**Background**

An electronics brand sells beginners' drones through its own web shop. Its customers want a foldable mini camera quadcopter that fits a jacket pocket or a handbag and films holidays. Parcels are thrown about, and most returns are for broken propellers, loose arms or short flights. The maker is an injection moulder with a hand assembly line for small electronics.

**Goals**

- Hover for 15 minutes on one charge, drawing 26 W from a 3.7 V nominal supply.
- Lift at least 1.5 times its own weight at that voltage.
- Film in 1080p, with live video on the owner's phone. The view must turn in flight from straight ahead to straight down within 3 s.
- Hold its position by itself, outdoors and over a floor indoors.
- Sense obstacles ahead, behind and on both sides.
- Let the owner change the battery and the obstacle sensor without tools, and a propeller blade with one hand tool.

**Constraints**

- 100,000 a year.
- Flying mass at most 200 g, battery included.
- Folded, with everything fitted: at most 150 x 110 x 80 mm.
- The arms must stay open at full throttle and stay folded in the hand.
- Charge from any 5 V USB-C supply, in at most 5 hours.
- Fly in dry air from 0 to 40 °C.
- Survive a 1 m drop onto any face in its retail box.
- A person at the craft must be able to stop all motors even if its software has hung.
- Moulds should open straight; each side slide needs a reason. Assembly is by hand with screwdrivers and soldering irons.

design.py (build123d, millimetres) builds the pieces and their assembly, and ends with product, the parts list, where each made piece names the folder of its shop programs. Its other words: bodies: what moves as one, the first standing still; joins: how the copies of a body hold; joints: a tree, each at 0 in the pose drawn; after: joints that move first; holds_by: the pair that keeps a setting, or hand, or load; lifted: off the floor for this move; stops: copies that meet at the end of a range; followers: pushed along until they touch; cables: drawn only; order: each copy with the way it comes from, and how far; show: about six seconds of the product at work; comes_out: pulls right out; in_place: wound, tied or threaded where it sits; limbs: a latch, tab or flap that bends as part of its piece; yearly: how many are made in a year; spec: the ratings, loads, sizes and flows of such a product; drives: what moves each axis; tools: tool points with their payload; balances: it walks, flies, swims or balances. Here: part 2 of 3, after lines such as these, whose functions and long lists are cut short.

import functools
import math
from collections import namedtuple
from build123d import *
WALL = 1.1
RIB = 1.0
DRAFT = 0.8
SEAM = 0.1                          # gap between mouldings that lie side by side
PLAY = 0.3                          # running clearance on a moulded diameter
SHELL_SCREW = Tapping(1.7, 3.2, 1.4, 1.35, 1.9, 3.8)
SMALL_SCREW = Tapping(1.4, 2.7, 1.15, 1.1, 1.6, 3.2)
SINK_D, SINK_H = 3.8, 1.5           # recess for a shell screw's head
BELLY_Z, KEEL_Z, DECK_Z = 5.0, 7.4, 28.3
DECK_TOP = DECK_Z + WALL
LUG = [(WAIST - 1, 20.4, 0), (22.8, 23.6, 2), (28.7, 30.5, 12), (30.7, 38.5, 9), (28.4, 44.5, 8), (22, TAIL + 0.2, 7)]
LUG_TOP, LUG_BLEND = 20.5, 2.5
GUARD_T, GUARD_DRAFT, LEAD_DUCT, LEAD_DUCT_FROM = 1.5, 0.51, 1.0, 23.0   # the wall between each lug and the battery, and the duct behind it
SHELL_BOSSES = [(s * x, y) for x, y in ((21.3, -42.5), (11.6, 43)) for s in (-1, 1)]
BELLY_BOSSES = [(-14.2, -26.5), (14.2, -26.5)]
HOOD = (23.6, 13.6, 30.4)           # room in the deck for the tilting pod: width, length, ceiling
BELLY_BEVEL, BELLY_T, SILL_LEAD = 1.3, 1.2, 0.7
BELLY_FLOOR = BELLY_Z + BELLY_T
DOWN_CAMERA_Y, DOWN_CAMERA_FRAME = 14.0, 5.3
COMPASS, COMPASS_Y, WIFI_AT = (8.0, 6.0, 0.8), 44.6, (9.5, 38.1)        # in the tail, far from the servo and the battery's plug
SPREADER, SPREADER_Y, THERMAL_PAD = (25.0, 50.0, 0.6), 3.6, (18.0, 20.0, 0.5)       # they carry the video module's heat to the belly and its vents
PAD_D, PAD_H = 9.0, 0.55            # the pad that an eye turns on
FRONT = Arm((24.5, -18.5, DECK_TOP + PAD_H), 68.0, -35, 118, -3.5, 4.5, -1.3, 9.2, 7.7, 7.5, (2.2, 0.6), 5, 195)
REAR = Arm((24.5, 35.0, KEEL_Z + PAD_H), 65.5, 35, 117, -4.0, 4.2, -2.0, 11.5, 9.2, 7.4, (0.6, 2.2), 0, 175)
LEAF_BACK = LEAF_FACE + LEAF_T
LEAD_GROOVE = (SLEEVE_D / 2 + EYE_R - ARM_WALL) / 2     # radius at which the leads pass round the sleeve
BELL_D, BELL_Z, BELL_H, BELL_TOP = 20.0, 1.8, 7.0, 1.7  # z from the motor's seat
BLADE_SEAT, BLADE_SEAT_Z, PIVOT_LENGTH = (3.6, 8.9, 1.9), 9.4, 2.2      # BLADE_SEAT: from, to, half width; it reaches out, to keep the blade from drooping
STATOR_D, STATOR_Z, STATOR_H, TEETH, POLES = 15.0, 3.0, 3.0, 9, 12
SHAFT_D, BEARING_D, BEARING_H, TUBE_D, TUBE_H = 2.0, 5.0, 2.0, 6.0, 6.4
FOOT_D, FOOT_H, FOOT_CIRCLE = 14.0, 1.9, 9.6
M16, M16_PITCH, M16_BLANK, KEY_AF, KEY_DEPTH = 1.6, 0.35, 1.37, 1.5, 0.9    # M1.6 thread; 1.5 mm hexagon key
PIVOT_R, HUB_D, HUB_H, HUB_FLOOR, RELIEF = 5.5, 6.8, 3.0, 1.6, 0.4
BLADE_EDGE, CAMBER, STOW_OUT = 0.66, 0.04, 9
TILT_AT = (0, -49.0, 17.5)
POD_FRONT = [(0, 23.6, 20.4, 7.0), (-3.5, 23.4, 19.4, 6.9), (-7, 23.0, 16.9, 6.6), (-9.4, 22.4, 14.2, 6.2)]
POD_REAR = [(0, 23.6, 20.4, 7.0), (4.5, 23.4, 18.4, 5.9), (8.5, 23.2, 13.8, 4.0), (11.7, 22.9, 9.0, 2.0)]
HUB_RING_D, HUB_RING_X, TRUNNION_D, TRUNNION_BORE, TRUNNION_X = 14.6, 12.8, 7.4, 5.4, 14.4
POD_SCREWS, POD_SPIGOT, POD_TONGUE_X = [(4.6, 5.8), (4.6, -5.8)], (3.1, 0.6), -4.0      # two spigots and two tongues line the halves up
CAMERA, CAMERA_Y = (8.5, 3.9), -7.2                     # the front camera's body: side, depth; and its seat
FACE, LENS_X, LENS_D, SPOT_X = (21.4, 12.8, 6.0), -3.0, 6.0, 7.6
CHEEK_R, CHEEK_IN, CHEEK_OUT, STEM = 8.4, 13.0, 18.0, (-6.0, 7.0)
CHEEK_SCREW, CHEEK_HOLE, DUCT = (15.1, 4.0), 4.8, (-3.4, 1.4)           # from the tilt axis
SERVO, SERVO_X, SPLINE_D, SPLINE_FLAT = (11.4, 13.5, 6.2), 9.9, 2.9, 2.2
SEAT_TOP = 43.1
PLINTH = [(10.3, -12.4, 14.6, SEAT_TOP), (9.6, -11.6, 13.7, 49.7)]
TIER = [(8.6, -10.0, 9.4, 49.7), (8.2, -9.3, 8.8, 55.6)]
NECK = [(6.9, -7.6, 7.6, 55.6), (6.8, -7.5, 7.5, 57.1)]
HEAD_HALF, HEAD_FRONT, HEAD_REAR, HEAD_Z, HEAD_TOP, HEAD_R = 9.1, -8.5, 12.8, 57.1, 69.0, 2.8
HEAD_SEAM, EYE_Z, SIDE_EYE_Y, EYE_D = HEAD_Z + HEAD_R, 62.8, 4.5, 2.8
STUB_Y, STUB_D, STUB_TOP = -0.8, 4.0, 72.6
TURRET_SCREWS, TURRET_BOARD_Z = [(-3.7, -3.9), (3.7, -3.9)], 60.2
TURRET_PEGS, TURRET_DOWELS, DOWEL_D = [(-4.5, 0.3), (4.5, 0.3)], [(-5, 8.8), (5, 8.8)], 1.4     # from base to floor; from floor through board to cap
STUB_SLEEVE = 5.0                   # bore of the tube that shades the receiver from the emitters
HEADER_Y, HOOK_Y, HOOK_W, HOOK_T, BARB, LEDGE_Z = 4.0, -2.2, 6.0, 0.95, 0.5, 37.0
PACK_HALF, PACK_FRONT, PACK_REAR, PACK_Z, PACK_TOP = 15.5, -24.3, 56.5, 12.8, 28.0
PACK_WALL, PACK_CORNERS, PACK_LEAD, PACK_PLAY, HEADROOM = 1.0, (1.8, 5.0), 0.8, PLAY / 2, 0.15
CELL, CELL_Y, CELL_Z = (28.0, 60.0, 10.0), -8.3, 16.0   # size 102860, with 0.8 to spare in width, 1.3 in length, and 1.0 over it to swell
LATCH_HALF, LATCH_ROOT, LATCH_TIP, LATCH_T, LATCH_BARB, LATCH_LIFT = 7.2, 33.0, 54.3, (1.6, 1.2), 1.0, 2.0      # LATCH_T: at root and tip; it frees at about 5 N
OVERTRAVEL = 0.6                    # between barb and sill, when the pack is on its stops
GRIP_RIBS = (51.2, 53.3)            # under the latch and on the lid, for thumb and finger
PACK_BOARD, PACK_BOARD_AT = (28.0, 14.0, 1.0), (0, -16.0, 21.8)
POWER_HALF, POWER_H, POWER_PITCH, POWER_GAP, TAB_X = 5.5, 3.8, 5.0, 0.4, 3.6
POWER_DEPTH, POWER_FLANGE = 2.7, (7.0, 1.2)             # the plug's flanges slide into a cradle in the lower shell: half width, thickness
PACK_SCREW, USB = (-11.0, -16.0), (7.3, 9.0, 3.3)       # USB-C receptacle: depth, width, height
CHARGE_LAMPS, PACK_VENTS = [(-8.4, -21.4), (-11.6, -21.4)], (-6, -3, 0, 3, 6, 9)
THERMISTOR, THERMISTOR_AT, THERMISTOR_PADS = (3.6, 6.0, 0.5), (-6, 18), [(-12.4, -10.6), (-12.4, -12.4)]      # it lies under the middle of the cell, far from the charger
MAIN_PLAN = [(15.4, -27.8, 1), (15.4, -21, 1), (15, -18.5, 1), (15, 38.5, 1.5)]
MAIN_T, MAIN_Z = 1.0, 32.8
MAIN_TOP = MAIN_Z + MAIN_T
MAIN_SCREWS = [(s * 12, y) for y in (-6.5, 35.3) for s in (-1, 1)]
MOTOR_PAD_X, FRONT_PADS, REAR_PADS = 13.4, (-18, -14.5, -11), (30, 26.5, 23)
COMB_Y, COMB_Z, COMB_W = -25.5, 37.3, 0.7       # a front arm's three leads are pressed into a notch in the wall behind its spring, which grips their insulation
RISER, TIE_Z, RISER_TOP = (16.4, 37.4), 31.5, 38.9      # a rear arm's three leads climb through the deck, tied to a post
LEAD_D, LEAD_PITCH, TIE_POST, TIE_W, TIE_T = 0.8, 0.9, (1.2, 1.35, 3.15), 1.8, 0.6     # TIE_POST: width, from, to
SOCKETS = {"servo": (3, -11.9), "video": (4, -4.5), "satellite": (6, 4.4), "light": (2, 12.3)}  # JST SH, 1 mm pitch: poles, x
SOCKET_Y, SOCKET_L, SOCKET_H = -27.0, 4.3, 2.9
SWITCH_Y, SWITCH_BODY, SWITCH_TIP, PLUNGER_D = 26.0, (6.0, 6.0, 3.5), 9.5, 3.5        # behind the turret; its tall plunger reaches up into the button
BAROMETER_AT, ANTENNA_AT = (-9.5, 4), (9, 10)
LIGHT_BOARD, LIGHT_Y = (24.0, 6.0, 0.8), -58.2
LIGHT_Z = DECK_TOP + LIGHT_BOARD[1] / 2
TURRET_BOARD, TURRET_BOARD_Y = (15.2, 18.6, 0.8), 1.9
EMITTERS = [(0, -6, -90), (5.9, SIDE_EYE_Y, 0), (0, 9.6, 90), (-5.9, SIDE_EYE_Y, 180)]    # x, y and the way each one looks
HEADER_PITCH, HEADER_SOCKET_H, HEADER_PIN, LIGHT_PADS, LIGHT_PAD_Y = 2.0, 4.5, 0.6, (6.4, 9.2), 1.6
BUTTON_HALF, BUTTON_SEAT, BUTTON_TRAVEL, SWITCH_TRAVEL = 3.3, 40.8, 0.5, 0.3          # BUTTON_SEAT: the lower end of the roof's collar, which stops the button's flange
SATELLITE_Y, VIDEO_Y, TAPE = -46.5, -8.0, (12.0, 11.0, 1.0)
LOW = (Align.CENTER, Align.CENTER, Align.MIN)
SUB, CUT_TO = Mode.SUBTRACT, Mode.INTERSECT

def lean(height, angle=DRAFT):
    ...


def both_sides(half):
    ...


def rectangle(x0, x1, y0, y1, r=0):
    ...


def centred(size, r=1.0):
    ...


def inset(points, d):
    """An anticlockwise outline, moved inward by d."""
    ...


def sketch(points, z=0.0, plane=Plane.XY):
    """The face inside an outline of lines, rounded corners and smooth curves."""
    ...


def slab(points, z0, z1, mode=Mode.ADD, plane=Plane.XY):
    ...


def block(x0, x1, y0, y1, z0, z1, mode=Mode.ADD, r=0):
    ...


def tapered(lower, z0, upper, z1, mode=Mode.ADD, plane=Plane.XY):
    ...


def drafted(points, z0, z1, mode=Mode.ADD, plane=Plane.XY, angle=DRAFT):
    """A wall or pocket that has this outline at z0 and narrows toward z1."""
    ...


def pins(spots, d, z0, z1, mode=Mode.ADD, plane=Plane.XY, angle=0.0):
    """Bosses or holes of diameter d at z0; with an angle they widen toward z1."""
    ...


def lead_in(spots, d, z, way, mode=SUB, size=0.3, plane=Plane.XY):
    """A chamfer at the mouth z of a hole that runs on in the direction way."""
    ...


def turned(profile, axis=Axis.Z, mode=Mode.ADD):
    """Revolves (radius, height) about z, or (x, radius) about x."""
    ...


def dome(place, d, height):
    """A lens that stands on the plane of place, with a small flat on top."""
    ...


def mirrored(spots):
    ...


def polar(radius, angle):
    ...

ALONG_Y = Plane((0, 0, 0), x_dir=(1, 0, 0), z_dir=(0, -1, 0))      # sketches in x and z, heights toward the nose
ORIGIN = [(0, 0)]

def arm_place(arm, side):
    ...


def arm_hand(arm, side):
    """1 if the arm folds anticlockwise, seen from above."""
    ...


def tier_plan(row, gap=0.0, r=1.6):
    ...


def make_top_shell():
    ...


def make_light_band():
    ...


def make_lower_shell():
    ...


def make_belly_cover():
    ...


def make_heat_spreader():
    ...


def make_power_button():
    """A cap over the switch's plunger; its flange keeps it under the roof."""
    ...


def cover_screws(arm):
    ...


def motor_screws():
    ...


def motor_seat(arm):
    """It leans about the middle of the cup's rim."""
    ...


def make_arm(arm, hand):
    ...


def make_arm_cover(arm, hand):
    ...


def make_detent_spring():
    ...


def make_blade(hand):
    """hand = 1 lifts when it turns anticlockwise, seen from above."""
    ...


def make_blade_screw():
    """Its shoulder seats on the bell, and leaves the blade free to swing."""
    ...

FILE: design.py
# ================================================================ camera
def pod_body(rows, depth=0.0, mode=Mode.ADD):
    """Half of the pod, from its split outward."""
    last = rows[-1][0]
    loft([sketch(inset(rectangle(-w / 2, w / 2, -h / 2, h / 2, r), depth), -y * (1 - depth / abs(last)), ALONG_Y) for y, w, h, r in rows], mode=mode)


def pod_hubs():
    for s in (-1, 1):
        turned([(s * 8, 0), (s * TRUNNION_X, 0), (s * (TRUNNION_X - 0.1), TRUNNION_D / 2 - 0.3), (s * (TRUNNION_X - 0.4), TRUNNION_D / 2), (s * HUB_RING_X, TRUNNION_D / 2),
                (s * (HUB_RING_X - 0.15), HUB_RING_D / 2 - 0.4), (s * (HUB_RING_X - 0.55), HUB_RING_D / 2), (s * 8, HUB_RING_D / 2)], Axis.X)


def make_pod_front():
    front, pocket = -POD_FRONT[-1][0], CAMERA[0] / 2 + 0.05
    frame = rectangle(LENS_X - pocket, LENS_X + pocket, -pocket, pocket)
    with BuildPart() as room:
        pod_body(POD_FRONT, WALL / 2)
        pod_body(POD_REAR, WALL + SEAM)
    with BuildPart() as inside:         # screw bosses, the camera's square pocket, and the tongues that enter the rear half
        pins(POD_SCREWS, SMALL_SCREW.boss, 0, front, plane=ALONG_Y, angle=DRAFT)
        pins(POD_SCREWS, POD_SPIGOT[0], 0, -POD_SPIGOT[1], plane=ALONG_Y, angle=-5)
        drafted(inset(frame, -WALL - 0.2), front, -CAMERA_Y - 2.8, plane=ALONG_Y)
        for x, z in POD_SCREWS:
            s = math.copysign(1, z)
            drafted(rectangle(LENS_X + pocket, x, s * (pocket + 0.1), s * (pocket + WALL + 0.2)), front, -CAMERA_Y - 2.8, plane=ALONG_Y)
            drafted(rectangle(POD_TONGUE_X - 0.6, POD_TONGUE_X + 0.6, s * (pocket + 0.5), s * 12), front, -CAMERA_Y - 2.8, plane=ALONG_Y, angle=0.6)
            tapered(rectangle(POD_TONGUE_X - 0.54, POD_TONGUE_X + 0.54, s * (pocket + 0.6), s * 12), -CAMERA_Y - 2.8, rectangle(POD_TONGUE_X - 0.48, POD_TONGUE_X + 0.48, s * 7.4, s * 12), -1.2, plane=ALONG_Y)
        add(room.part, mode=CUT_TO)
    with BuildPart() as part:
        pod_hubs()
        split(bisect_by=ALONG_Y)
        pod_body(POD_FRONT)
        pod_body(POD_FRONT, WALL + 0.05, SUB)
        add(inside.part)
        slab(frame, 0, -CAMERA_Y, SUB, ALONG_Y)
        drafted(frame, -CAMERA_Y - 2.4, -CAMERA_Y - 2.8, SUB, ALONG_Y, angle=-35)
        pins(POD_SCREWS, SMALL_SCREW.pilot + 0.05, -POD_SPIGOT[1], 4.6, SUB, ALONG_Y, angle=-0.6)
        lead_in(POD_SCREWS, SMALL_SCREW.pilot, -POD_SPIGOT[1], 1, size=0.2, plane=ALONG_Y)
        for s in (-1, 1):
            pins(ORIGIN, TRUNNION_BORE, s * 9.5, s * TRUNNION_X, SUB, Plane.YZ)
        pins([(LENS_X, 0)], LENS_D + 0.2, front - 3, front, SUB, ALONG_Y)
        pins([(SPOT_X, 0)], 1.8, front - 3, front, SUB, ALONG_Y)
    return part.part


def make_pod_rear():
    rear = POD_REAR[-1][0]
    with BuildPart() as inside:
        pins(POD_SCREWS, POD_SPIGOT[0] + 2 * RIB, 0, -rear, plane=ALONG_Y, angle=0.6)
        drafted(rectangle(SERVO_X - SERVO[0] - 1.15, SERVO_X - SERVO[0] - 0.05, -9, 9), -rear, -7.5, plane=ALONG_Y)
        pod_body(POD_REAR, WALL / 2, CUT_TO)
    with BuildPart() as part:
        pod_hubs()
        split(bisect_by=ALONG_Y, keep=Keep.BOTTOM)
        pod_body(POD_REAR)
        pod_body(POD_REAR, WALL + 0.05, SUB)
        add(inside.part)
        pins(POD_SCREWS, SMALL_SCREW.clear, 0, -rear, SUB, ALONG_Y)
        pins(POD_SCREWS, POD_SPIGOT[0] + SEAM, 0, -POD_SPIGOT[1] - 0.05, SUB, ALONG_Y, angle=-5)
        pins(POD_SCREWS, SMALL_SCREW.head + 0.25, -1.6, -rear, SUB, ALONG_Y, angle=0.6)
        for s in (-1, 1):
            pins(ORIGIN, TRUNNION_BORE, s * 9, s * TRUNNION_X, SUB, Plane.YZ)
    return part.part


def make_camera_face():
    """z points ahead."""
    w, h, r = FACE
    plan = rectangle(-w / 2, w / 2, -h / 2, h / 2, r)
    with BuildPart() as part:
        slab(plan, 0, 1.45)
        chamfer(part.faces().sort_by(Axis.Z)[-1].edges(), 0.2)
        tapered(inset(plan, 1.2), 1.05, inset(plan, 0.9), 1.45, SUB)
        pins([(LENS_X, 0)], LENS_D + 2.4, 1.0, 1.35)
        pins([(LENS_X, 0)], LENS_D + 0.2, 0, 1.45, SUB)
        lead_in([(LENS_X, 0)], LENS_D + 0.2, 1.35, -1)
        dome(Pos(SPOT_X, 0, 1.05), 2.6, 0.6)
        pins([(SPOT_X, 0)], 1.65, -1.2, 0)      # locating peg
    return part.part


def cheek_body(depth=0.0, mode=Mode.ADD):
    top, r = DECK_Z - TILT_AT[2], CHEEK_R - depth
    edge = 2.0 - depth
    revolve(sketch([(CHEEK_IN, 0, 0), (CHEEK_OUT - depth, 0, 0), (CHEEK_OUT - depth, r - lean(CHEEK_OUT - CHEEK_IN), edge), (CHEEK_IN, r, 0)], plane=Plane.XZ), Axis.X, mode=mode)
    drafted(inset(rectangle(*STEM, 0, top), depth), CHEEK_IN, CHEEK_OUT - 0.3 - depth, mode, Plane.YZ, angle=0.6)


def make_cheek(side):
    """The right cheek holds the servo's spline; the left one leads the cables up into the nose."""
    top, back = DECK_Z - TILT_AT[2], CHEEK_OUT - WALL
    with BuildPart() as part:
        cheek_body()
        cheek_body(WALL, SUB)
        # bearing ring, screw boss and locating tongue
        pins(ORIGIN, TRUNNION_D + PLAY + 1.9, CHEEK_IN, back + 0.2, plane=Plane.YZ, angle=DRAFT)
        pins(ORIGIN, TRUNNION_D + PLAY, CHEEK_IN, back, SUB, Plane.YZ, angle=-0.6)
        drafted(rectangle(CHEEK_SCREW[1] - 1.7, STEM[1] - 0.5, top - 4.6, top - 0.5), back, CHEEK_IN, plane=Plane.YZ)
        pins([CHEEK_SCREW], SMALL_SCREW.pilot, top - CHEEK_HOLE, top, SUB)
        block(14.1, CHEEK_OUT - 1, STEM[0] + 1, STEM[0] + 2.1, top - 0.5, top + RIB)
        if side > 0:
            pins(ORIGIN, TRUNNION_BORE - 0.5, CHEEK_IN, back + 0.2, plane=Plane.YZ, angle=0.6)
            add(spline_shaft(CHEEK_IN, back - 0.3, 0.08), mode=SUB)
        else:
            drafted(rectangle(DUCT[0] + 1.4, DUCT[1] + 0.4, 2, 6.5), CHEEK_IN, back, SUB, Plane.YZ)
            drafted(rectangle(*DUCT, top - 2, top + 2), CHEEK_IN, back - 0.35, SUB, Plane.YZ)
            mirror(about=Plane.YZ, mode=Mode.REPLACE)
    return part.part


def spline_shaft(x0, x1, more=0.0):
    """The servo's output: 2.9 mm with two flats"""
    with BuildPart(mode=Mode.PRIVATE) as part:
        pins(ORIGIN, SPLINE_D + more, x0, x1, plane=Plane.YZ)
        block(x0, x1, -2, 2, -(SPLINE_FLAT + more) / 2, (SPLINE_FLAT + more) / 2, CUT_TO)
    return part.part


# ================================================================ turret
def turret_steps(depth=0.0, mode=Mode.ADD):
    for k, (low, high) in enumerate((PLINTH, TIER, NECK)):
        tapered(tier_plan(low, -depth), low[3] - depth * (k > 0), tier_plan(high, -depth), high[3] - depth, mode)


def turret_window(side, mode=SUB):
    drafted(rectangle(side * 6.8, side * (TIER[0][0] + 0.05), 3.6, 7.4), PLINTH[1][3] - WALL - 0.5, TIER[0][3] + 2.6, mode)


def make_turret_base():
    """Its two barbs slope both ways, so that the user can push it on and pull it off; each hook bends 0.4, a strain of about 1 %."""
    half = PLINTH[0][0]
    hook = [(half - WALL, SEAT_TOP), (half - HOOK_T + 0.1, LEDGE_Z - 1.7), (half, LEDGE_Z - 1.7), (half + BARB, LEDGE_Z - 0.7), (half + BARB, LEDGE_Z - 0.35), (half + 0.05, LEDGE_Z), (half - 0.02, SEAT_TOP)]
    with BuildPart() as part:
        turret_steps()
        chamfer([e for f in part.faces().filter_by(Plane.XY) if PLINTH[1][3] - 0.1 < f.center().Z < TIER[1][3] + 0.1 for e in f.outer_wire().edges()], 0.35)
        turret_steps(WALL, SUB)
        for s in (-1, 1):
            turret_window(s)
            slab([(s * x, z, 0) for x, z in hook], -HOOK_Y - HOOK_W / 2, -HOOK_Y + HOOK_W / 2, plane=ALONG_Y)
        pins(TURRET_PEGS, DOWEL_D, HEAD_Z, HEAD_Z + RIB, angle=-5)
        pins(TURRET_SCREWS, SMALL_SCREW.clear, TIER[1][3], HEAD_Z, SUB)
        lead_in(TURRET_SCREWS, SMALL_SCREW.clear, HEAD_Z - WALL, 1, size=0.2)
        block(-4.4, 4.4, HEADER_Y - 1.3, HEADER_Y + 1.3, TIER[1][3], HEAD_Z, SUB)
    return part.part


def head_plan(depth=0.0):
    """The head seen from ahead; its sides lean away from the seam."""
    half, slim = HEAD_HALF - depth, lean(HEAD_TOP - HEAD_SEAM)
    return [(half, HEAD_Z + depth, HEAD_R - depth - 0.01), (half - slim, HEAD_TOP - depth, HEAD_R - depth), (slim - half, HEAD_TOP - depth, HEAD_R - depth), (-half, HEAD_Z + depth, HEAD_R - depth - 0.01)]


def head_body(depth=0.0, mode=Mode.ADD):
    """The head behind its face."""
    with BuildPart(mode=Mode.PRIVATE) as body:
        slab(head_plan(depth), -HEAD_REAR - 1, -HEAD_FRONT, plane=ALONG_Y)
        rear = HEAD_REAR - depth
        slab([(HEAD_FRONT - 1, HEAD_Z + depth - 0.01, 0), (rear, HEAD_Z + depth - 0.01, 0), (rear - lean(HEAD_TOP - HEAD_Z), HEAD_TOP - depth + 0.01, 0), (HEAD_FRONT - 1, HEAD_TOP - depth + 0.01, 0)], -12, 12, CUT_TO, Plane.YZ)
        if not depth:
            fillet(body.faces().sort_by(Axis.Y)[-1].edges(), 0.6)
    add(body.part, mode=mode)


def side_eye(side, outer, mode=SUB):
    """An emitter's hole with its sunk ring."""
    pins([(SIDE_EYE_Y, EYE_Z)], EYE_D, side * (HEAD_HALF - WALL - 0.3), side * HEAD_HALF, mode, Plane.YZ)
    pins([(SIDE_EYE_Y, EYE_Z)], EYE_D, side * (HEAD_HALF - 0.45), side * HEAD_HALF, mode, Plane.YZ, angle=45)
    pins([(SIDE_EYE_Y, EYE_Z)], EYE_D + 0.9, side * HEAD_HALF, side * outer, mode, Plane.YZ)


def make_turret_cap():
    board_top, ceiling = TURRET_BOARD_Z + TURRET_BOARD[2], HEAD_TOP - WALL
    with BuildPart() as part:
        head_body()
        head_body(WALL, SUB)
        split(bisect_by=Plane.XY.offset(HEAD_SEAM))
        # bosses for screws and dowels, and the light-tight tube that stands on the board round the receiver
        pins(TURRET_SCREWS + TURRET_DOWELS, SMALL_SCREW.boss, board_top, ceiling + WALL / 2, angle=0.6)
        pins([(0, STUB_Y)], STUB_SLEEVE + 2 * RIB, board_top, ceiling + WALL / 2, angle=0.6)
        pins([(0, STUB_Y)], STUB_SLEEVE, ceiling, board_top, SUB, angle=0.6)
        pins(TURRET_SCREWS, SMALL_SCREW.pilot, board_top, board_top + 5.5, SUB)
        pins(TURRET_DOWELS, DOWEL_D + SEAM, board_top, board_top + 5.5, SUB, angle=-0.6)
        lead_in(TURRET_SCREWS, SMALL_SCREW.pilot, board_top, 1)
        lead_in(TURRET_DOWELS, DOWEL_D + SEAM, board_top, 1, size=0.2)
        pins([(0, STUB_Y)], STUB_D + 0.2, ceiling, HEAD_TOP, SUB)
        for side in (-1, 1):
            side_eye(side, HEAD_HALF + 1)
        pins([(0, EYE_Z)], EYE_D, -HEAD_REAR, 2 - HEAD_REAR, SUB, ALONG_Y)
    return part.part


def make_turret_floor():
    with BuildPart() as part:
        head_body()
        head_body(WALL, SUB)
        split(bisect_by=Plane.XY.offset(HEAD_SEAM), keep=Keep.BOTTOM)
        pins(TURRET_SCREWS, SMALL_SCREW.boss + 0.4, HEAD_Z + WALL, TURRET_BOARD_Z)
        pins(TURRET_DOWELS, DOWEL_D + 1, HEAD_Z + WALL, TURRET_BOARD_Z)
        pins(TURRET_DOWELS, DOWEL_D, TURRET_BOARD_Z, TURRET_BOARD_Z + 2)
        pins(TURRET_DOWELS, DOWEL_D, TURRET_BOARD_Z + 2, TURRET_BOARD_Z + 2.4, angle=-30)
        pins(TURRET_SCREWS, SMALL_SCREW.clear, HEAD_Z, TURRET_BOARD_Z, SUB)
        pins(TURRET_PEGS, DOWEL_D + SEAM, HEAD_Z, HEAD_Z + WALL, SUB)
        lead_in(TURRET_PEGS, DOWEL_D + SEAM, HEAD_Z, 1, size=0.2)
        block(-4.4, 4.4, HEADER_Y - 1.3, HEADER_Y + 1.3, HEAD_Z, HEAD_SEAM, SUB)
    return part.part


def make_turret_face():
    """z points ahead; the dark plastic lets infrared light through."""
    plan = [(x, z - EYE_Z, r) for x, z, r in head_plan()]
    with BuildPart() as part:
        slab(plan, 0, 1.45)
        chamfer(part.faces().sort_by(Axis.Z)[-1].edges(), 0.2)
        tapered(inset(plan, 1.2), 1.05, inset(plan, 0.9), 1.45, SUB)
        pins(ORIGIN, 4.8, 1.0, 1.35)
        pins(ORIGIN, 3.0, 1.05, 1.35, SUB, angle=30)
        dome(Pos(0, 0, 1.05), 2.4, 0.5)
        slab(inset(plan, WALL + 0.05), -0.8, 0)         # spigot
        slab(inset(plan, 2 * WALL + 0.05), -0.8, 0, SUB)
    return part.part


# ================================================================ battery
def pack_plan(depth=0.0):
    """Its tail stands out of the body, to be gripped."""
    return inset(both_sides([(PACK_HALF, y, r) for y, r in zip((PACK_FRONT, PACK_REAR), PACK_CORNERS)]), depth)


def pack_ports(mode=SUB):
    """Notches for the power socket and the charging socket."""
    z = PACK_BOARD_AT[2] + PACK_BOARD[2] - 0.1
    drafted(rectangle(-POWER_HALF - 0.2, POWER_HALF + 0.2, PACK_FRONT - 1, PACK_FRONT + 1.6), PACK_TOP, z, mode)
    drafted(rectangle(PACK_HALF - 1.6, PACK_HALF + 1, PACK_BOARD_AT[1] - USB[1] / 2 - 0.25, PACK_BOARD_AT[1] + USB[1] / 2 + 0.25), PACK_TOP, z, mode)


def pack_vents(z):
    """Under and over the charger."""
    with BuildSketch(Plane.XY.offset(z), mode=Mode.PRIVATE) as slots:
        with Locations(*[(x, PACK_BOARD_AT[1] + 1.5) for x in PACK_VENTS]):
            SlotOverall(6, 1.2, rotation=90)
    extrude(slots.sketch, PACK_WALL, mode=SUB)


def make_battery_tray():
    rim, floor, board_z = PACK_TOP - PACK_WALL, PACK_Z + PACK_WALL, PACK_BOARD_AT[2]
    catch, nose = LUG[-1][1] - BELLY_T - OVERTRAVEL, PACK_FRONT + lean(rim - PACK_Z, 0.6)
    with BuildPart() as hollow:
        drafted(pack_plan(PACK_WALL), rim, floor, angle=0.6)
        slab([(nose, floor, 0), (nose + PACK_WALL + 0.4, floor, 0), (nose, floor + PACK_WALL + 0.4, 0)], -PACK_HALF, PACK_HALF, SUB, Plane.YZ)
    with BuildPart() as part:
        drafted(pack_plan(), rim, PACK_Z, angle=0.6)
        slab([(nose - 1, PACK_Z, 0), (nose + PACK_LEAD, PACK_Z, 0), (nose - 1, PACK_Z + PACK_LEAD + 1, 0)], -PACK_HALF, PACK_HALF, SUB, Plane.YZ)
        add(hollow.part, mode=SUB)
        pack_ports()
        pack_vents(PACK_Z)
        slab([(LATCH_ROOT - 4, floor, 0), (LATCH_TIP, floor, 0), (LATCH_TIP, PACK_Z + LATCH_T[1], 0), (LATCH_ROOT, PACK_Z + LATCH_T[0], 0), (LATCH_ROOT - 2, PACK_Z + LATCH_T[0], 0)], -LATCH_HALF, LATCH_HALF, plane=Plane.YZ)
        for s in (-1, 1):
            block(s * 9.5, s * 10.5, CELL_Y - 0.5, PACK_REAR - 0.7, floor, CELL_Z)
            block(s * LATCH_HALF, s * (LATCH_HALF + 1), LATCH_ROOT, LATCH_TIP + 1, PACK_Z, floor, SUB)
        block(-LATCH_HALF, LATCH_HALF, LATCH_TIP, LATCH_TIP + 1, PACK_Z, floor, SUB)
        slab([(catch - 2.9, PACK_Z, 0), (catch - 0.5, PACK_Z - LATCH_BARB, 0), (catch, PACK_Z - LATCH_BARB, 0), (catch, PACK_Z, 0)], -LATCH_HALF + 0.5, LATCH_HALF - 0.5, plane=Plane.YZ)
        for y in GRIP_RIBS:
            block(-LATCH_HALF + 0.5, LATCH_HALF - 0.5, y, y + RIB, PACK_Z - 1.8, PACK_Z)
        block(THERMISTOR_AT[0] - 2.5, THERMISTOR_AT[0] + 2.5, THERMISTOR_AT[1] + 3, THERMISTOR_AT[1] + 3 + RIB, floor, CELL_Z - THERMISTOR[2])     # it holds the thermistor to the cell
        drafted(rectangle(THERMISTOR_AT[0] + 1, PACK_HALF - 0.6, CELL_Y - 1.3, CELL_Y - 0.1), floor, board_z)
        drafted(rectangle(6, 7.2, PACK_FRONT + 0.6, PACK_FRONT + 2.4), floor, board_z)
        pins([PACK_SCREW], SMALL_SCREW.boss, board_z, floor, angle=DRAFT)
        pins([PACK_SCREW], SMALL_SCREW.pilot, board_z, floor + 1, SUB)
        lead_in([PACK_SCREW], SMALL_SCREW.pilot, board_z, -1, size=0.2)
    return part.part


def make_battery_lid():
    rim, wall = PACK_TOP - PACK_WALL, PACK_WALL + SEAM
    stop = PACK_Z + LATCH_T[1] + LATCH_LIFT
    with BuildPart() as post:           # it keeps the latch off the cell, and its chamfer passes the cell's end
        drafted(rectangle(2 - LATCH_HALF, LATCH_HALF - 2, LATCH_TIP - 1.3, LATCH_TIP + 0.1), rim, stop, angle=0.6)
        chamfer(post.faces().sort_by(Axis.Z)[0].edges().sort_by(Axis.Y)[0], 0.4)
    with BuildPart() as part:
        slab(pack_plan(), rim, PACK_TOP)
        chamfer(part.faces().sort_by(Axis.Z)[-1].edges(), 0.4)
        add(post.part)
        for s in (-1, 1):
            block(s * LATCH_HALF, s * (PACK_HALF - PACK_CORNERS[1]), PACK_REAR - wall - RIB, PACK_REAR - wall, rim - 1.2, rim)
            block(s * (POWER_HALF + 1), s * (PACK_HALF - wall - 1), PACK_FRONT + wall, PACK_FRONT + wall + RIB, rim - 1.2, rim)
            block(s * (PACK_HALF - wall - RIB), s * (PACK_HALF - wall), CELL_Y - 2.6, CELL_Y - 0.2, rim - 1.2, rim)
        for y in GRIP_RIBS:
            block(-LATCH_HALF, LATCH_HALF, y + 0.6, y + 0.6 + RIB, PACK_TOP, PACK_TOP + 0.6)
        pack_vents(rim)
        pins(CHARGE_LAMPS, 1.4, rim, PACK_TOP, SUB)
    return part.part


def make_cell():
    """Its origin is the middle of its lower front edge; two nickel tabs lie on the battery board."""
    tab_z = PACK_BOARD_AT[2] + PACK_BOARD[2] - CELL_Z
    with BuildPart() as part:
        block(-CELL[0] / 2, CELL[0] / 2, 0, CELL[1], 0, CELL[2])
        fillet(part.edges().filter_by(Axis.Y), 1.5)
        for s in (-1, 1):
            block(s * TAB_X - 2, s * TAB_X + 2, -5, 0, tab_z, tab_z + 0.2)
    return part.part


def make_thermistor():
    """A film thermistor; its origin is the middle of its top face's front edge, where its leads leave."""
    with BuildPart() as part:
        block(-THERMISTOR[0] / 2, THERMISTOR[0] / 2, 0, THERMISTOR[1], -THERMISTOR[2], 0, r=0.5)
    return part.part


def make_power_socket():
    """A funnel leads each blade in between two sprung contacts, which follow it 0.3 each way."""
    with BuildPart() as part:
        block(-POWER_HALF, POWER_HALF, 0, 6.2, 0, POWER_H)
        for x in (-POWER_PITCH / 2, POWER_PITCH / 2):
            slot = [(1.2, 0, 0), (0.6, 0.8, 0), (0.6, 1.4, 0), (0.31, 2.2, 0), (0.31, 2.8, 0), (0.6, 3.6, 0), (0.6, 4.8, 0)]
            slab([(x + u, y, r) for u, y, r in both_sides(slot)], 0.5, POWER_H - 0.5, SUB)
    return part.part


def make_power_plug():
    """It hangs under the main board; its two blades point into the bay, and its flanges hand the mating force to the lower shell."""
    drop = MAIN_Z - PACK_BOARD_AT[2] - PACK_BOARD[2]
    with BuildPart() as part:
        block(-POWER_HALF, POWER_HALF, -POWER_DEPTH, 0, -drop, 0)
        block(-POWER_FLANGE[0], POWER_FLANGE[0], -POWER_DEPTH, POWER_FLANGE[1] - POWER_DEPTH, -drop, DECK_TOP - MAIN_Z)
        block(-POWER_HALF, POWER_HALF, 0, 3, -1, 0)
        for s in (-1, 1):
            block(s * POWER_PITCH / 2 - 0.3, s * POWER_PITCH / 2 + 0.3, 0, 4.2 + POWER_GAP, 1 - drop, POWER_H - 1 - drop)
        chamfer(part.faces().group_by(Axis.Y)[-1].edges(), 0.2)
    return part.part


def make_usb_socket():
    """USB-C: its mouth, 8.34 x 2.56, looks along +x."""
    with BuildPart() as part:
        slab(rectangle(-USB[1] / 2, USB[1] / 2, 0, USB[2], 1.3), -USB[0], 0, plane=Plane.YZ)
        slab(rectangle(-4.17, 4.17, USB[2] / 2 - 1.28, USB[2] / 2 + 1.28, 1.1), -6.2, 0, SUB, Plane.YZ)
        block(-6.2, -1.5, -3.35, 3.35, USB[2] / 2 - 0.35, USB[2] / 2 + 0.35)
    return part.part


# ================================================================ circuit boards
def make_board(outline, thickness, holes=(), dowels=()):
    with BuildPart() as part:
        slab(outline, 0, thickness)
        for spots, d in ((holes, SMALL_SCREW.clear), (dowels, DOWEL_D + SEAM)):
            if spots:
                pins(spots, d, 0, thickness, SUB)
    return part.part


MAIN_OUTLINE = both_sides(MAIN_PLAN)
TURRET_HOLES, DOWEL_HOLES = ([(x, y - TURRET_BOARD_Y) for x, y in spots] for spots in (TURRET_SCREWS, TURRET_DOWELS))
PACK_HOLES = [(PACK_SCREW[0], PACK_SCREW[1] - PACK_BOARD_AT[1])]


def make_main_board():
    return make_board(MAIN_OUTLINE, MAIN_T, MAIN_SCREWS)


def make_light_board():
    return make_board(centred(LIGHT_BOARD, 0.5), LIGHT_BOARD[2])


def make_turret_board():
    return make_board(centred(TURRET_BOARD), TURRET_BOARD[2], TURRET_HOLES, DOWEL_HOLES)


def make_battery_board():
    return make_board(centred(PACK_BOARD), PACK_BOARD[2], PACK_HOLES)


# ================================================================ the bought motor; its origin is its seat
def make_motor_base():
    with BuildPart() as part:
        inner = BEARING_D / 2
        turned([(inner, 0), (FOOT_D / 2, 0), (FOOT_D / 2, FOOT_H), (TUBE_D / 2, FOOT_H), (TUBE_D / 2, TUBE_H), (inner, TUBE_H), (inner, TUBE_H - BEARING_H),
                (inner - 0.4, TUBE_H - BEARING_H), (inner - 0.4, 0.4 + BEARING_H), (inner, 0.4 + BEARING_H)])
        pins(motor_screws(), M16, 0, FOOT_H, SUB)
        block(-FOOT_D, -5.2, -1.6, 1.6, 0, FOOT_H, SUB)
    return part.part


def make_motor_bearing():
    with BuildPart() as part:
        turned([(SHAFT_D / 2, 0), (BEARING_D / 2, 0), (BEARING_D / 2, BEARING_H), (2.1, BEARING_H), (2.1, BEARING_H - 0.15), (1.4, BEARING_H - 0.15), (1.4, BEARING_H), (SHAFT_D / 2, BEARING_H)])
    return part.part

def make_motor_stator():
    with BuildPart() as part:
        with BuildSketch(Plane.XY.offset(STATOR_Z)):
            Circle(STATOR_D / 2)
            Circle(STATOR_D / 2 - 0.6, mode=SUB)
            with PolarLocations(STATOR_D / 2, TEETH, start_angle=0):
                Rectangle(3, 1.1, mode=SUB)
            with PolarLocations(5.2, TEETH, start_angle=180):
                Rectangle(3.8, 1.1)
            Circle(TUBE_D / 2 + 0.8)
            Circle(TUBE_D / 2, mode=SUB)
        extrude(amount=STATOR_H)
    return part.part


def make_motor_winding():
    """Nine coils, the ring that links them, and the sleeve where the three leads leave."""
    low, high = STATOR_Z - 0.8, STATOR_Z + STATOR_H + 0.8
    with BuildPart() as coil:
        tapered(rectangle(-1.2, 1.2, low + 0.1, high - 0.1, 0.7), 4.0, rectangle(-1.9, 1.9, low, high, 1.1), 6.6, plane=Plane.YZ)
        block(3, 7, -0.55, 0.55, STATOR_Z, STATOR_Z + STATOR_H, SUB)
    with BuildPart() as part:
        with PolarLocations(0, TEETH, start_angle=180):
            add(coil.part)
        turned([(4.2, low), (4.8, low), (4.8, low + 0.5), (4.2, low + 0.5)])
        block(-6.5, -5.4, -1.4, 1.4, 0, low + 0.5)
    return part.part


def make_motor_bell():
    top, r = BELL_Z + BELL_H, BELL_D / 2
    with BuildPart() as part:
        turned([(r - 1, BELL_Z), (r, BELL_Z), (r, top - 0.6), (r - 0.6, top), (SHAFT_D / 2, top), (SHAFT_D / 2, TUBE_H + 0.05), (1.4, TUBE_H + 0.05), (1.4, top - BELL_TOP), (r - 1, top - BELL_TOP)])
        with BuildSketch(Plane.XY.offset(top)) as windows:
            Circle(r - 1.7)
            Rectangle(BELL_D, 4.0, mode=SUB)
            Rectangle(1.7, BELL_D, mode=SUB)
            Circle(2.9, mode=SUB)
            fillet(windows.vertices(), 0.7)
        extrude(amount=-BELL_TOP, mode=SUB)
        for s in (-1, 1):
            block(s * BLADE_SEAT[0], s * BLADE_SEAT[1], -BLADE_SEAT[2], BLADE_SEAT[2], top, BLADE_SEAT_Z, r=1.2)
        pins(mirrored([(PIVOT_R, 0)]), M16, top - BELL_TOP, BLADE_SEAT_Z, SUB)
        pins(mirrored([(PIVOT_R, 0)]), M16 + 0.1, BLADE_SEAT_Z - RELIEF, BLADE_SEAT_Z, SUB)
    return part.part


def make_motor_magnets():
    """Twelve poles on a thin band of cement."""
    with BuildPart() as part:
        with BuildSketch(Plane.XY.offset(STATOR_Z - 0.4)):
            Circle(BELL_D / 2 - 1)
            Circle(STATOR_D / 2 + 0.25, mode=SUB)
            with PolarLocations(8, POLES):
                Rectangle(1.4, 0.7, mode=SUB)
        extrude(amount=STATOR_H + 0.8)
    return part.part


def make_motor_shaft():
    """With the clip that keeps it in the bearings."""
    r, top = SHAFT_D / 2, BELL_Z + BELL_H + 0.1
    with BuildPart() as part:
        turned([(0, -0.6), (r, -0.6), (r, -0.05), (1.8, -0.05), (1.8, 0.35), (r, 0.35), (r, top - 0.2), (r - 0.2, top), (0, top)])
    return part.part


def make_screw(d, length, head, head_h, pointed=True, sunk=False):
    """A cross-head screw; its origin is under a pan head, or on top of a sunk one."""
    tip = [(0, -length), (0.15, -length), (d / 2, 0.8 * d - length)] if pointed else [(0, -length), (d / 2 - 0.2, -length), (d / 2, 0.2 - length)]
    top = 0 if sunk else head_h
    crown = [(d / 2, (d - head) / 2), (head / 2, 0), (0, 0)] if sunk else [(d / 2, 0), (head / 2, 0), (head / 2, 0.55 * head_h), (0.34 * head, head_h), (0, head_h)]
    with BuildPart() as part:
        turned(tip + crown)
        with BuildSketch(Plane.XY.offset(top)):
            Rectangle(0.5 * head, 0.35)
            Rectangle(0.35, 0.5 * head)
        extrude(amount=-0.55, mode=SUB)
    return part.part


def make_cable_tie():
    """Drawn tight round three leads and their post, its tail cut off."""
    loop = rectangle(-TIE_POST[0] / 2, TIE_POST[0] / 2, -LEAD_PITCH - LEAD_D / 2 - 0.05, TIE_POST[2])
    with BuildPart() as part:
        slab([(x, y, TIE_T) for x, y, _ in inset(loop, -TIE_T)], -TIE_W / 2, TIE_W / 2)
        block(-1.15, 1.15, TIE_POST[2] + 0.3, TIE_POST[2] + 3.1, -1.6, 1.6, r=0.4)
        slab(loop, -TIE_W / 2, TIE_W / 2, SUB)
    return part.part


def make_camera(side, height, barrel_d, barrel_h):
    """A camera module that looks along +z."""
    with BuildPart() as part:
        block(-side / 2, side / 2, -side / 2, side / 2, -height, 0, r=0.6)
        r = barrel_d / 2
        turned([(0, 0), (r, 0), (r, barrel_h), (0.8 * r, barrel_h), (0.55 * r, barrel_h - 0.5), (0.3 * r, barrel_h - 0.25), (0, barrel_h - 0.15)])
    return part.part


def make_servo_case():
    with BuildPart() as part:
        block(SERVO_X - SERVO[0], SERVO_X, -SERVO[2] / 2, SERVO[1] - SERVO[2] / 2, -SERVO[2] / 2, SERVO[2] / 2, r=0.4)
        pins(ORIGIN, TRUNNION_BORE - 0.2, SERVO_X, HUB_RING_X - 0.3, plane=Plane.YZ)
        pins(ORIGIN, SPLINE_D + 0.1, SERVO_X, HUB_RING_X, SUB, Plane.YZ)
    return part.part


def make_servo_output():
    with BuildPart() as part:
        pins(ORIGIN, SPLINE_D, SERVO_X + 0.05, HUB_RING_X, plane=Plane.YZ)
        add(spline_shaft(HUB_RING_X, CHEEK_OUT - WALL - 0.4))
    return part.part


def make_satellite_module():
    with BuildPart() as part:
        block(-7, 7, -6.5, 6.5, 0, 1.4, r=0.5)          # shield over the receiver
        block(-9, 9, -9, 9, 1.4, 2.2, r=1)
        block(-7.5, 7.5, -7.5, 7.5, 2.2, 5.0, r=1.5)    # 15 mm ceramic patch
        pins([(0, 1.2)], 1.8, 5.0, 5.4)
    return part.part


def make_compass_module():
    w, d, t = COMPASS
    with BuildPart() as part:
        slab(centred(COMPASS, 0.5), 0, t)
        block(-1.5, 1.5, d / 2 - 3.6, d / 2 - 0.6, t, t + 0.9)          # sensor
        block(-w / 2 + 1, w / 2 - 1, -d / 2, 1.6 - d / 2, t, t + 1.6)   # its cable's terminals
    return part.part


def make_video_module():
    with BuildPart() as part:
        block(-10, 10, -12, 12, 0, 0.8, r=1)
        block(-8, 8, -6, 7, 0.8, 2.8, r=0.5)            # shield
        for x0, x1, y0, y1 in ((-9, -3, -12, -8), (-2.5, 3.5, -12, -8), (-3, 3, 8.5, 12), (6.7, 9.3, 9.4, 12)):
            block(x0, x1, y0, y1, 0.8, 3.0)             # plugs: front camera, main board, downward camera, antenna
    return part.part


def make_pad(size):
    with BuildPart() as part:
        Box(*size, align=LOW)
    return part.part


def make_wifi_antenna():
    """It lies across the belly; its origin is its terminal's middle."""
    with BuildPart() as part:
        block(-20.75, 1.25, -1.8, 2.2, 0, 0.3)
        block(-1, 1, -1.25, 1.25, 0.3, 1.4)
    return part.part


def make_wire_antenna():
    """A quarter wave at 2.4 GHz."""
    with BuildPart() as part:
        with BuildLine(Plane.YZ):
            FilletPolyline((0, 0), (0, 4.4), (27.5, 4.4), radius=2)
        with BuildSketch():
            Circle(0.45)
        sweep()
    return part.part


def make_signal_socket(poles):
    """JST SH, side entry; its mouth is at y = 0 and looks to -y."""
    half = poles / 2 + 1
    with BuildPart() as part:
        block(-half, half, 0, SOCKET_L, 0, SOCKET_H)
        block(0.5 - half, half - 0.5, 0, 3, 0.5, SOCKET_H - 0.4, SUB)
    return part.part


def make_signal_plug(poles):
    half = poles / 2 + 1
    with BuildPart() as part:
        block(0.48 - half, half - 0.48, 0, 3, 0.5, SOCKET_H - 0.4)
        block(-half, half, -2, 0, 0.2, SOCKET_H - 0.1)
    return part.part


HEADER_PINS = [(HEADER_PITCH * (k - 1.5), 0) for k in range(4)]
HEADER_H = TURRET_BOARD_Z - MAIN_TOP - HEADER_SOCKET_H - 0.2


def make_turret_socket():
    with BuildPart() as part:
        block(-4.2, 4.2, -1.25, 1.25, 0, HEADER_SOCKET_H)
        pins(HEADER_PINS, HEADER_PIN - 0.02, 0.6, HEADER_SOCKET_H, SUB)
        lead_in(HEADER_PINS, HEADER_PIN, HEADER_SOCKET_H, -1, size=0.4)
    return part.part


def make_turret_header():
    """It hangs under the turret board."""
    with BuildPart() as part:
        block(-4.2, 4.2, -1.1, 1.1, -HEADER_H, 0)
        pins(HEADER_PINS, HEADER_PIN, -HEADER_H, 0, SUB)
    return part.part


def make_header_pin():
    r, tip = HEADER_PIN / 2, -HEADER_H - 3.4
    with BuildPart() as part:
        turned([(0, tip), (0.1, tip), (r, tip + 0.4), (r, 0), (0, 0)])
    return part.part


def make_emitter():
    z = EYE_Z - TURRET_BOARD_Z - TURRET_BOARD[2]
    with BuildPart() as part:
        block(-0.9, 0.9, -1.5, 1.5, 0, z + 1.3)
        dome(Pos(0.9, 0, z) * Rot(0, 90, 0), 2.0, 0.75)
    return part.part


def make_receiver():
    top, r = STUB_TOP - TURRET_BOARD_Z - TURRET_BOARD[2], STUB_D / 2
    with BuildPart() as part:
        revolve(sketch([(0, 0, 0), (1.5, 0, 0), (1.5, 4.6, 0), (r + 0.4, 4.6, 0), (r + 0.4, 5.6, 0), (r, 5.6, 0), (r, top, 1.6), (0, top, 0)], plane=Plane.XZ), Axis.Z)
    return part.part


def make_switch_case():
    w, d, h = SWITCH_BODY
    with BuildPart() as part:
        block(-w / 2, w / 2, -d / 2, d / 2, 0, h)
        pins(ORIGIN, PLUNGER_D + 0.1, 1, h, SUB)
    return part.part


def make_switch_plunger():
    with BuildPart() as part:
        pins(ORIGIN, PLUNGER_D, 1 + SWITCH_TRAVEL, SWITCH_TIP)
    return part.part


def make_barometer_foam():
    with BuildPart() as part:
        Box(5.4, 5.4, 3, align=LOW)
        Box(3.4, 3.4, 1.5, align=LOW, mode=SUB)
    return part.part


# ================================================================ places
CORNERS = [(FRONT, 1), (FRONT, -1), (REAR, 1), (REAR, -1)]
CORNER_NAMES = ["front right", "front left", "rear right", "rear left"]
SPINS = [-1, 1, 1, -1]              # diagonal rotors turn the same way; 1 is anticlockwise from above
ARMS = [arm_place(arm, side) for arm, side in CORNERS]
MOTORS = [place * motor_seat(arm) for place, (arm, _) in zip(ARMS, CORNERS)]
ROTORS = [place * Rot(0, 0, -arm.open if side > 0 else arm.open - 180) for place, (arm, side) in zip(MOTORS, CORNERS)]     # the blades lie along x
PIVOTS = [[place * Rot(0, 0, turn) * Pos(PIVOT_R, 0, BLADE_SEAT_Z) for turn in (0, 180)] for place in ROTORS]
# One spring serves all four hinges: it stands on the deck or the belly cover, inboard of the eye.
LEAVES = [Pos(side * arm.hinge[0], arm.hinge[1], arm.hinge[2] - PAD_H) * Rot(0, 0, 90 - 90 * side) for arm, side in CORNERS]
POD = Pos(TILT_AT)
UPWARD, AHEAD, ASTERN = Rot(180, 0, 0), Rot(90, 0, 0), Rot(-90, 0, 0)     # a screw driven upward; a lens that looks ahead; a screw driven from astern
SPREADER_TOP = BELLY_FLOOR + SPREADER[2]
SOCKET_AT = {name: Pos(x, SOCKET_Y, MAIN_TOP) for name, (_, x) in SOCKETS.items()}
PACK_BOARD_TOP = PACK_BOARD_AT[2] + PACK_BOARD[2]
TURRET_BOARD_TOP = TURRET_BOARD_Z + TURRET_BOARD[2]

if __name__ == "__main__":
    blades = {hand: make_blade(hand) for hand in (1, -1)}
    base, bearing, stator, winding = make_motor_base(), make_motor_bearing(), make_motor_stator(), make_motor_winding()
    bell, magnets, shaft, blade_screw = make_motor_bell(), make_motor_magnets(), make_motor_shaft(), make_blade_screw()
    shell_screw, hinge_screw = (make_screw(SHELL_SCREW.d, length, SHELL_SCREW.head, SHELL_SCREW.head_h) for length in (6, 10))
    small_screw, turret_screw = (make_screw(SMALL_SCREW.d, length, SMALL_SCREW.head, SMALL_SCREW.head_h) for length in (5, 8))
    cover_screw, motor_screw = make_screw(SMALL_SCREW.d, 4, SMALL_SCREW.head, 0, sunk=True), make_screw(M16, 3, 3.2, 1.3, pointed=False)
    leaf, tie, emitter, header_pin = make_detent_spring(), make_cable_tie(), make_emitter(), make_header_pin()
    assembly = Compound(children=[
        Pos() * make_lower_shell(),  # Lower shell-1
        Pos() * make_top_shell(),  # Top shell-1
        Pos() * make_belly_cover(),  # Belly cover-1
        Pos() * make_light_band(),  # Light band-1
        Pos() * make_power_button(),  # Power button-1
        ARMS[0] * make_arm(FRONT, 1),  # Front right arm-1
        ARMS[1] * make_arm(FRONT, -1),  # Front left arm-1
        ARMS[2] * make_arm(REAR, -1),  # Rear right arm-1
        ARMS[3] * make_arm(REAR, 1),  # Rear left arm-1
        ARMS[0] * make_arm_cover(FRONT, 1),  # Front right cover-1
        ARMS[1] * make_arm_cover(FRONT, -1),  # Front left cover-1
        ARMS[2] * make_arm_cover(REAR, -1),  # Rear right cover-1
        ARMS[3] * make_arm_cover(REAR, 1),  # Rear left cover-1
        *[place * leaf for place in LEAVES],  # Detent spring
        *[Pos(side * RISER[0], RISER[1], TIE_Z) * tie for side in (1, -1)],  # Cable tie
        *[place * Pos(x, arm_hand(*corner) * y) * UPWARD * cover_screw for place, corner in zip(ARMS, CORNERS) for x, y in cover_screws(corner[0])],  # Cover screw
        *[place * base for place in MOTORS],  # Motor base
        *[place * Pos(0, 0, z) * bearing for place in MOTORS for z in (0.4, TUBE_H - BEARING_H)],  # Motor bearing
        *[place * stator for place in MOTORS],  # Motor stator
        *[place * winding for place in MOTORS],  # Motor winding
        *[place * bell for place in ROTORS],  # Motor bell
        *[place * magnets for place in ROTORS],  # Motor magnets
        *[place * shaft for place in ROTORS],  # Motor shaft
        *[place * Pos(x, y, -WALL) * UPWARD * motor_screw for place in MOTORS for x, y in motor_screws()],  # Motor screw
        *[place * Pos(0, 0, SEAM) * blades[1] for pair, spin in zip(PIVOTS, SPINS) if spin > 0 for place in pair],  # Blade A
        *[place * Pos(0, 0, SEAM) * blades[-1] for pair, spin in zip(PIVOTS, SPINS) if spin < 0 for place in pair],  # Blade B
        *[place * blade_screw for pair in PIVOTS for place in pair],  # Blade screw
        POD * make_pod_front(),  # Pod front-1
        POD * make_pod_rear(),  # Pod rear-1
        POD * Pos(0, POD_FRONT[-1][0]) * AHEAD * make_camera_face(),  # Camera face-1
        POD * Pos(LENS_X, CAMERA_Y) * AHEAD * make_camera(*CAMERA, LENS_D, 3.3),  # Front camera-1
        POD * make_servo_case(),  # Servo case-1
        POD * make_servo_output(),  # Servo output-1
        POD * make_cheek(1),  # Right cheek-1
        POD * make_cheek(-1),  # Left cheek-1
        Pos() * make_turret_base(),  # Turret base-1
        Pos() * make_turret_floor(),  # Turret floor-1
        Pos() * make_turret_cap(),  # Turret cap-1
        Pos(0, HEAD_FRONT, EYE_Z) * AHEAD * make_turret_face(),  # Turret face-1
        Pos(0, TURRET_BOARD_Y, TURRET_BOARD_Z) * make_turret_board(),  # Turret board-1
        *[Pos(x, y, TURRET_BOARD_TOP) * Rot(0, 0, way) * emitter for x, y, way in EMITTERS],  # Infrared emitter
        Pos(0, STUB_Y, TURRET_BOARD_TOP) * make_receiver(),  # Infrared receiver-1
        Pos(0, HEADER_Y, TURRET_BOARD_Z) * make_turret_header(),  # Turret header-1
        *[Pos(x, HEADER_Y, TURRET_BOARD_Z) * header_pin for x, _ in HEADER_PINS],  # Header pin
        *[Pos(x, y, HEAD_Z - WALL) * UPWARD * turret_screw for x, y in TURRET_SCREWS],  # Turret screw
        Pos(0, 0, MAIN_Z) * make_main_board(),  # Main board-1
        Pos(0, HEADER_Y, MAIN_TOP) * make_turret_socket(),  # Turret socket-1
        Pos(0, PACK_FRONT - POWER_GAP, MAIN_Z) * make_power_plug(),  # Power plug-1
        Pos(0, SWITCH_Y, MAIN_TOP) * make_switch_case(),  # Switch case-1
        Pos(0, SWITCH_Y, MAIN_TOP) * make_switch_plunger(),  # Switch plunger-1
        Pos(*BAROMETER_AT, MAIN_TOP) * make_barometer_foam(),  # Barometer foam-1
        Pos(*ANTENNA_AT, MAIN_TOP) * make_wire_antenna(),  # Wire antenna-1
        SOCKET_AT["servo"] * make_signal_socket(SOCKETS["servo"][0]),  # Servo socket-1
        SOCKET_AT["servo"] * make_signal_plug(SOCKETS["servo"][0]),  # Servo plug-1
        SOCKET_AT["video"] * make_signal_socket(SOCKETS["video"][0]),  # Video socket-1
        SOCKET_AT["video"] * make_signal_plug(SOCKETS["video"][0]),  # Video plug-1
        SOCKET_AT["satellite"] * make_signal_socket(SOCKETS["satellite"][0]),  # Satellite socket-1
        SOCKET_AT["satellite"] * make_signal_plug(SOCKETS["satellite"][0]),  # Satellite plug-1
        SOCKET_AT["light"] * make_signal_socket(SOCKETS["light"][0]),  # Light socket-1
        SOCKET_AT["light"] * make_signal_plug(SOCKETS["light"][0]),  # Light plug-1
        Pos(0, LIGHT_Y, LIGHT_Z) * AHEAD * make_light_board(),  # Light board-1
        Pos(0, TILT_AT[1], HOOD[2] + WALL) * make_pad(TAPE),  # Foam tape-1
        Pos(0, SATELLITE_Y, HOOD[2] + WALL + TAPE[2]) * make_satellite_module(),  # Satellite module-1
        Pos(0, COMPASS_Y, BELLY_FLOOR) * make_compass_module(),  # Compass module-1
        Pos(0, SPREADER_Y, BELLY_FLOOR) * make_heat_spreader(),  # Heat spreader-1
        Pos(0, VIDEO_Y, SPREADER_TOP) * make_pad(THERMAL_PAD),  # Thermal pad-1
        Pos(0, VIDEO_Y, SPREADER_TOP + THERMAL_PAD[2]) * make_video_module(),  # Video module-1
        Pos(0, DOWN_CAMERA_Y, BELLY_FLOOR) * UPWARD * make_camera(8.2, 4, 5, 0.9),  # Downward camera-1
        Pos(*WIFI_AT, BELLY_FLOOR) * make_wifi_antenna(),  # Wi-Fi antenna-1
        Pos() * make_battery_tray(),  # Battery tray-1
        Pos() * make_battery_lid(),  # Battery lid-1
        Pos(0, CELL_Y, CELL_Z) * make_cell(),  # Cell-1
        Pos(*THERMISTOR_AT, CELL_Z) * make_thermistor(),  # Thermistor-1
        Pos(PACK_BOARD_AT) * make_battery_board(),  # Battery board-1
        Pos(0, PACK_FRONT, PACK_BOARD_TOP) * make_power_socket(),  # Power socket-1
        Pos(PACK_HALF - 0.3, PACK_BOARD_AT[1], PACK_BOARD_TOP) * make_usb_socket(),  # Charging socket-1
        *[Pos(x, y, DECK_Z + SINK_H) * UPWARD * shell_screw for x, y in SHELL_BOSSES],  # Shell screw
        *[Pos(x, y, KEEL_Z - RIB) * UPWARD * shell_screw for x, y in BELLY_BOSSES + mirrored([REAR.hinge[:2]])],  # Shell screw
        *[Pos(x, y, DECK_Z) * UPWARD * hinge_screw for x, y in mirrored([FRONT.hinge[:2]])],  # Hinge screw
        *[Pos(x, y, MAIN_TOP) * small_screw for x, y in MAIN_SCREWS],  # Small screw
        *[Pos(x, y, DECK_TOP) * small_screw for x, y in mirrored([(CHEEK_SCREW[0], TILT_AT[1] + CHEEK_SCREW[1])])],  # Small screw
        *[POD * Pos(x, 1.6, z) * ASTERN * small_screw for x, z in POD_SCREWS],  # Small screw
        Pos(*PACK_SCREW, PACK_BOARD_TOP) * small_screw,  # Small screw-9
    ])


# ================================================================ the product
def copies(name, first, last=None):
    return [f"{name}-{k}" for k in range(first, (last or first) + 1)]


def at(place, x=0.0, y=0.0, z=0.0):
    return [round(v, 3) for v in (place * Pos(x, y, z)).position]


def made(name, material, finish, **more):
    return {name: {"folder": name.lower().replace(" ", "_"), "material": material, "finish": finish, **more}}


def bought(name, finish, material, grams, **more):
    return {"bought": name, "finish": finish, "material": material, "grams": grams, **more}


def thread(male, d, pitch, x, y, z0, z1):
    return {"male": male, "d": d, "pitch": pitch, "from": [x, y, z0], "to": [x, y, z1]}


def lead(body, corners, radius, place=Pos()):
    """The points of a cable that runs along these corners, each rounded to that radius."""
    spots = [(place * Pos(p)).position for p in corners]
    ways = [(b - a).normalized() for a, b in zip(spots, spots[1:])]
    points = [(spots[0], ways[0])]
    for p, a, b in zip(spots[1:], ways, ways[1:]):
        reach = radius * math.tan(math.radians(a.get_angle(b)) / 2)
        points += [(p - a * reach, a), (p + b * reach, b)]
    points.append((spots[-1], ways[-1]))
    points = [q for q, before in zip(points, [None] + points) if not before or (q[0] - before[0]).length > 0.25]
    return [[body, [round(v, 2) for v in p], [round(v, 3) for v in way]] for p, way in points]


def motor_lead(k, phase):
    """From the winding, along the arm, round its hinge sleeve and up through the eye; then a free loop to the notch or duct that holds it, and on to the main board."""
    (arm, side), body, radius, rise = CORNERS[k], CORNER_NAMES[k] + " arm", 2.6, 3.2
    start, _, sleeve = at(motor_seat(arm), -5.95)
    hand, across, z = arm_hand(arm, side), LEAD_PITCH * (phase - 1), 1.7 + LEAD_PITCH * phase
    corners = [(start, across, sleeve), (start, across, 1.6), (start - 8, across, 1.6), (start - 20, across + 0.9, z), (arm.step + 14, 1.9, z), (arm.step + 2, 1.9, z), (3.6, 1.9, z), (1.2, LEAD_GROOVE, z), (-0.3, LEAD_GROOVE, z)]
    points = lead(body, [(x, hand * y, z) for x, y, z in corners], radius, ARMS[k])
    for slope in (0, 45, 90):
        run, up = polar(1, slope)
        place = ARMS[k] * Rot(0, 0, hand * (arm.exit - math.degrees((across + rise * (1 - up)) / LEAD_GROOVE)))
        way = (place * Pos(0, hand * run, up)).position - place.position
        points.append([body, at(place, LEAD_GROOVE, 0, z + rise * (1 - run)), [round(v, 3) for v in way]])
    if arm is FRONT:
        pad, top = FRONT_PADS[phase], COMB_Z + LEAD_PITCH * phase
        corners = [(arm.hinge[0] - LEAF_BACK - 0.5, COMB_Y, top), (MOTOR_PAD_X, COMB_Y, top)]
    else:
        pad, top, x, y = REAR_PADS[phase], RISER_TOP - LEAD_PITCH * phase, PACK_HALF + PACK_PLAY + GUARD_T + LEAD_DUCT / 2, RISER[1] - across
        corners = [(x, y, LUG_TOP - 1), (x, y, DECK_Z + 0.4), (RISER[0], y, TIE_Z - 0.8), (RISER[0], y, top)]
    return points + lead("body", [(side * x, y, z) for x, y, z in corners + [(MOTOR_PAD_X, pad, top), (MOTOR_PAD_X, pad, MAIN_TOP)]], radius)


def pod_cable(start, y):
    """Out of the pod through its left trunnion."""
    return lead("pod", start + [(-11.8, y, -0.8)], 3.0, POD)


ORANGE, BLACK = "#f5821f plastic", "#141416 plastic"
MOTOR = "1503 brushless outrunner motor 5000 rpm/V 3.7 V 5 A"
SERVO_UNIT, SWITCH, HEADER = "micro servo 1.7 g 3.7 V 7 mN m", "top-push tactile switch 6 x 6 x 9.5, 1 N, 12 V 50 mA", "four-pole 2 mm pitch stacking header"
ARM_NAMES = [name.capitalize() for name in CORNER_NAMES]
BLADES = [copies("Blade B", 1, 2), copies("Blade A", 1, 2), copies("Blade A", 3, 4), copies("Blade B", 3, 4)]
FIXED_MOTOR = [[f"Motor {part}-{k + 1}" for part in ("base", "stator", "winding")] + copies("Motor bearing", 2 * k + 1, 2 * k + 2) for k in range(4)]
TURNING_MOTOR = [[f"Motor {part}-{k + 1}" for part in ("bell", "magnets", "shaft")] for k in range(4)]
PLUGS = [name.capitalize() for name in SOCKETS]
PLUG_Y, PLUG_Z = SOCKET_Y - 2, MAIN_TOP + SOCKET_H / 2
VIDEO_Z, DUCT_X = SPREADER_TOP + THERMAL_PAD[2] + 1.9, -15.3
UP, DOWN, FORE, AFT = [0, 0, 1], [0, 0, -1], [0, -1, 0], [0, 1, 0]
SHAFTS = [[round(v, 5) for v in place.z_axis.direction] for place in MOTORS]
FOLDS = [arm_hand(*corner) * corner[0].fold for corner in CORNERS]
# Before an arm folds, its blades are laid along it and turned a little outward.
STOWED = [{f"{name} rotor": side * (arm.open + 90) + STOW_OUT * arm_hand(arm, side), f"{name} blade 1": 90, f"{name} blade 2": -90} for name, (arm, side) in zip(CORNER_NAMES, CORNERS)]
FOLDED = [{**STOWED[k], f"{CORNER_NAMES[k]} fold": FOLDS[k]} for k in range(4)]


def put(names, way=None, travel=15):
    names = [names] if isinstance(names, str) else names
    return {"put": names, "from": way, "travel": travel} if way else {"put": names}
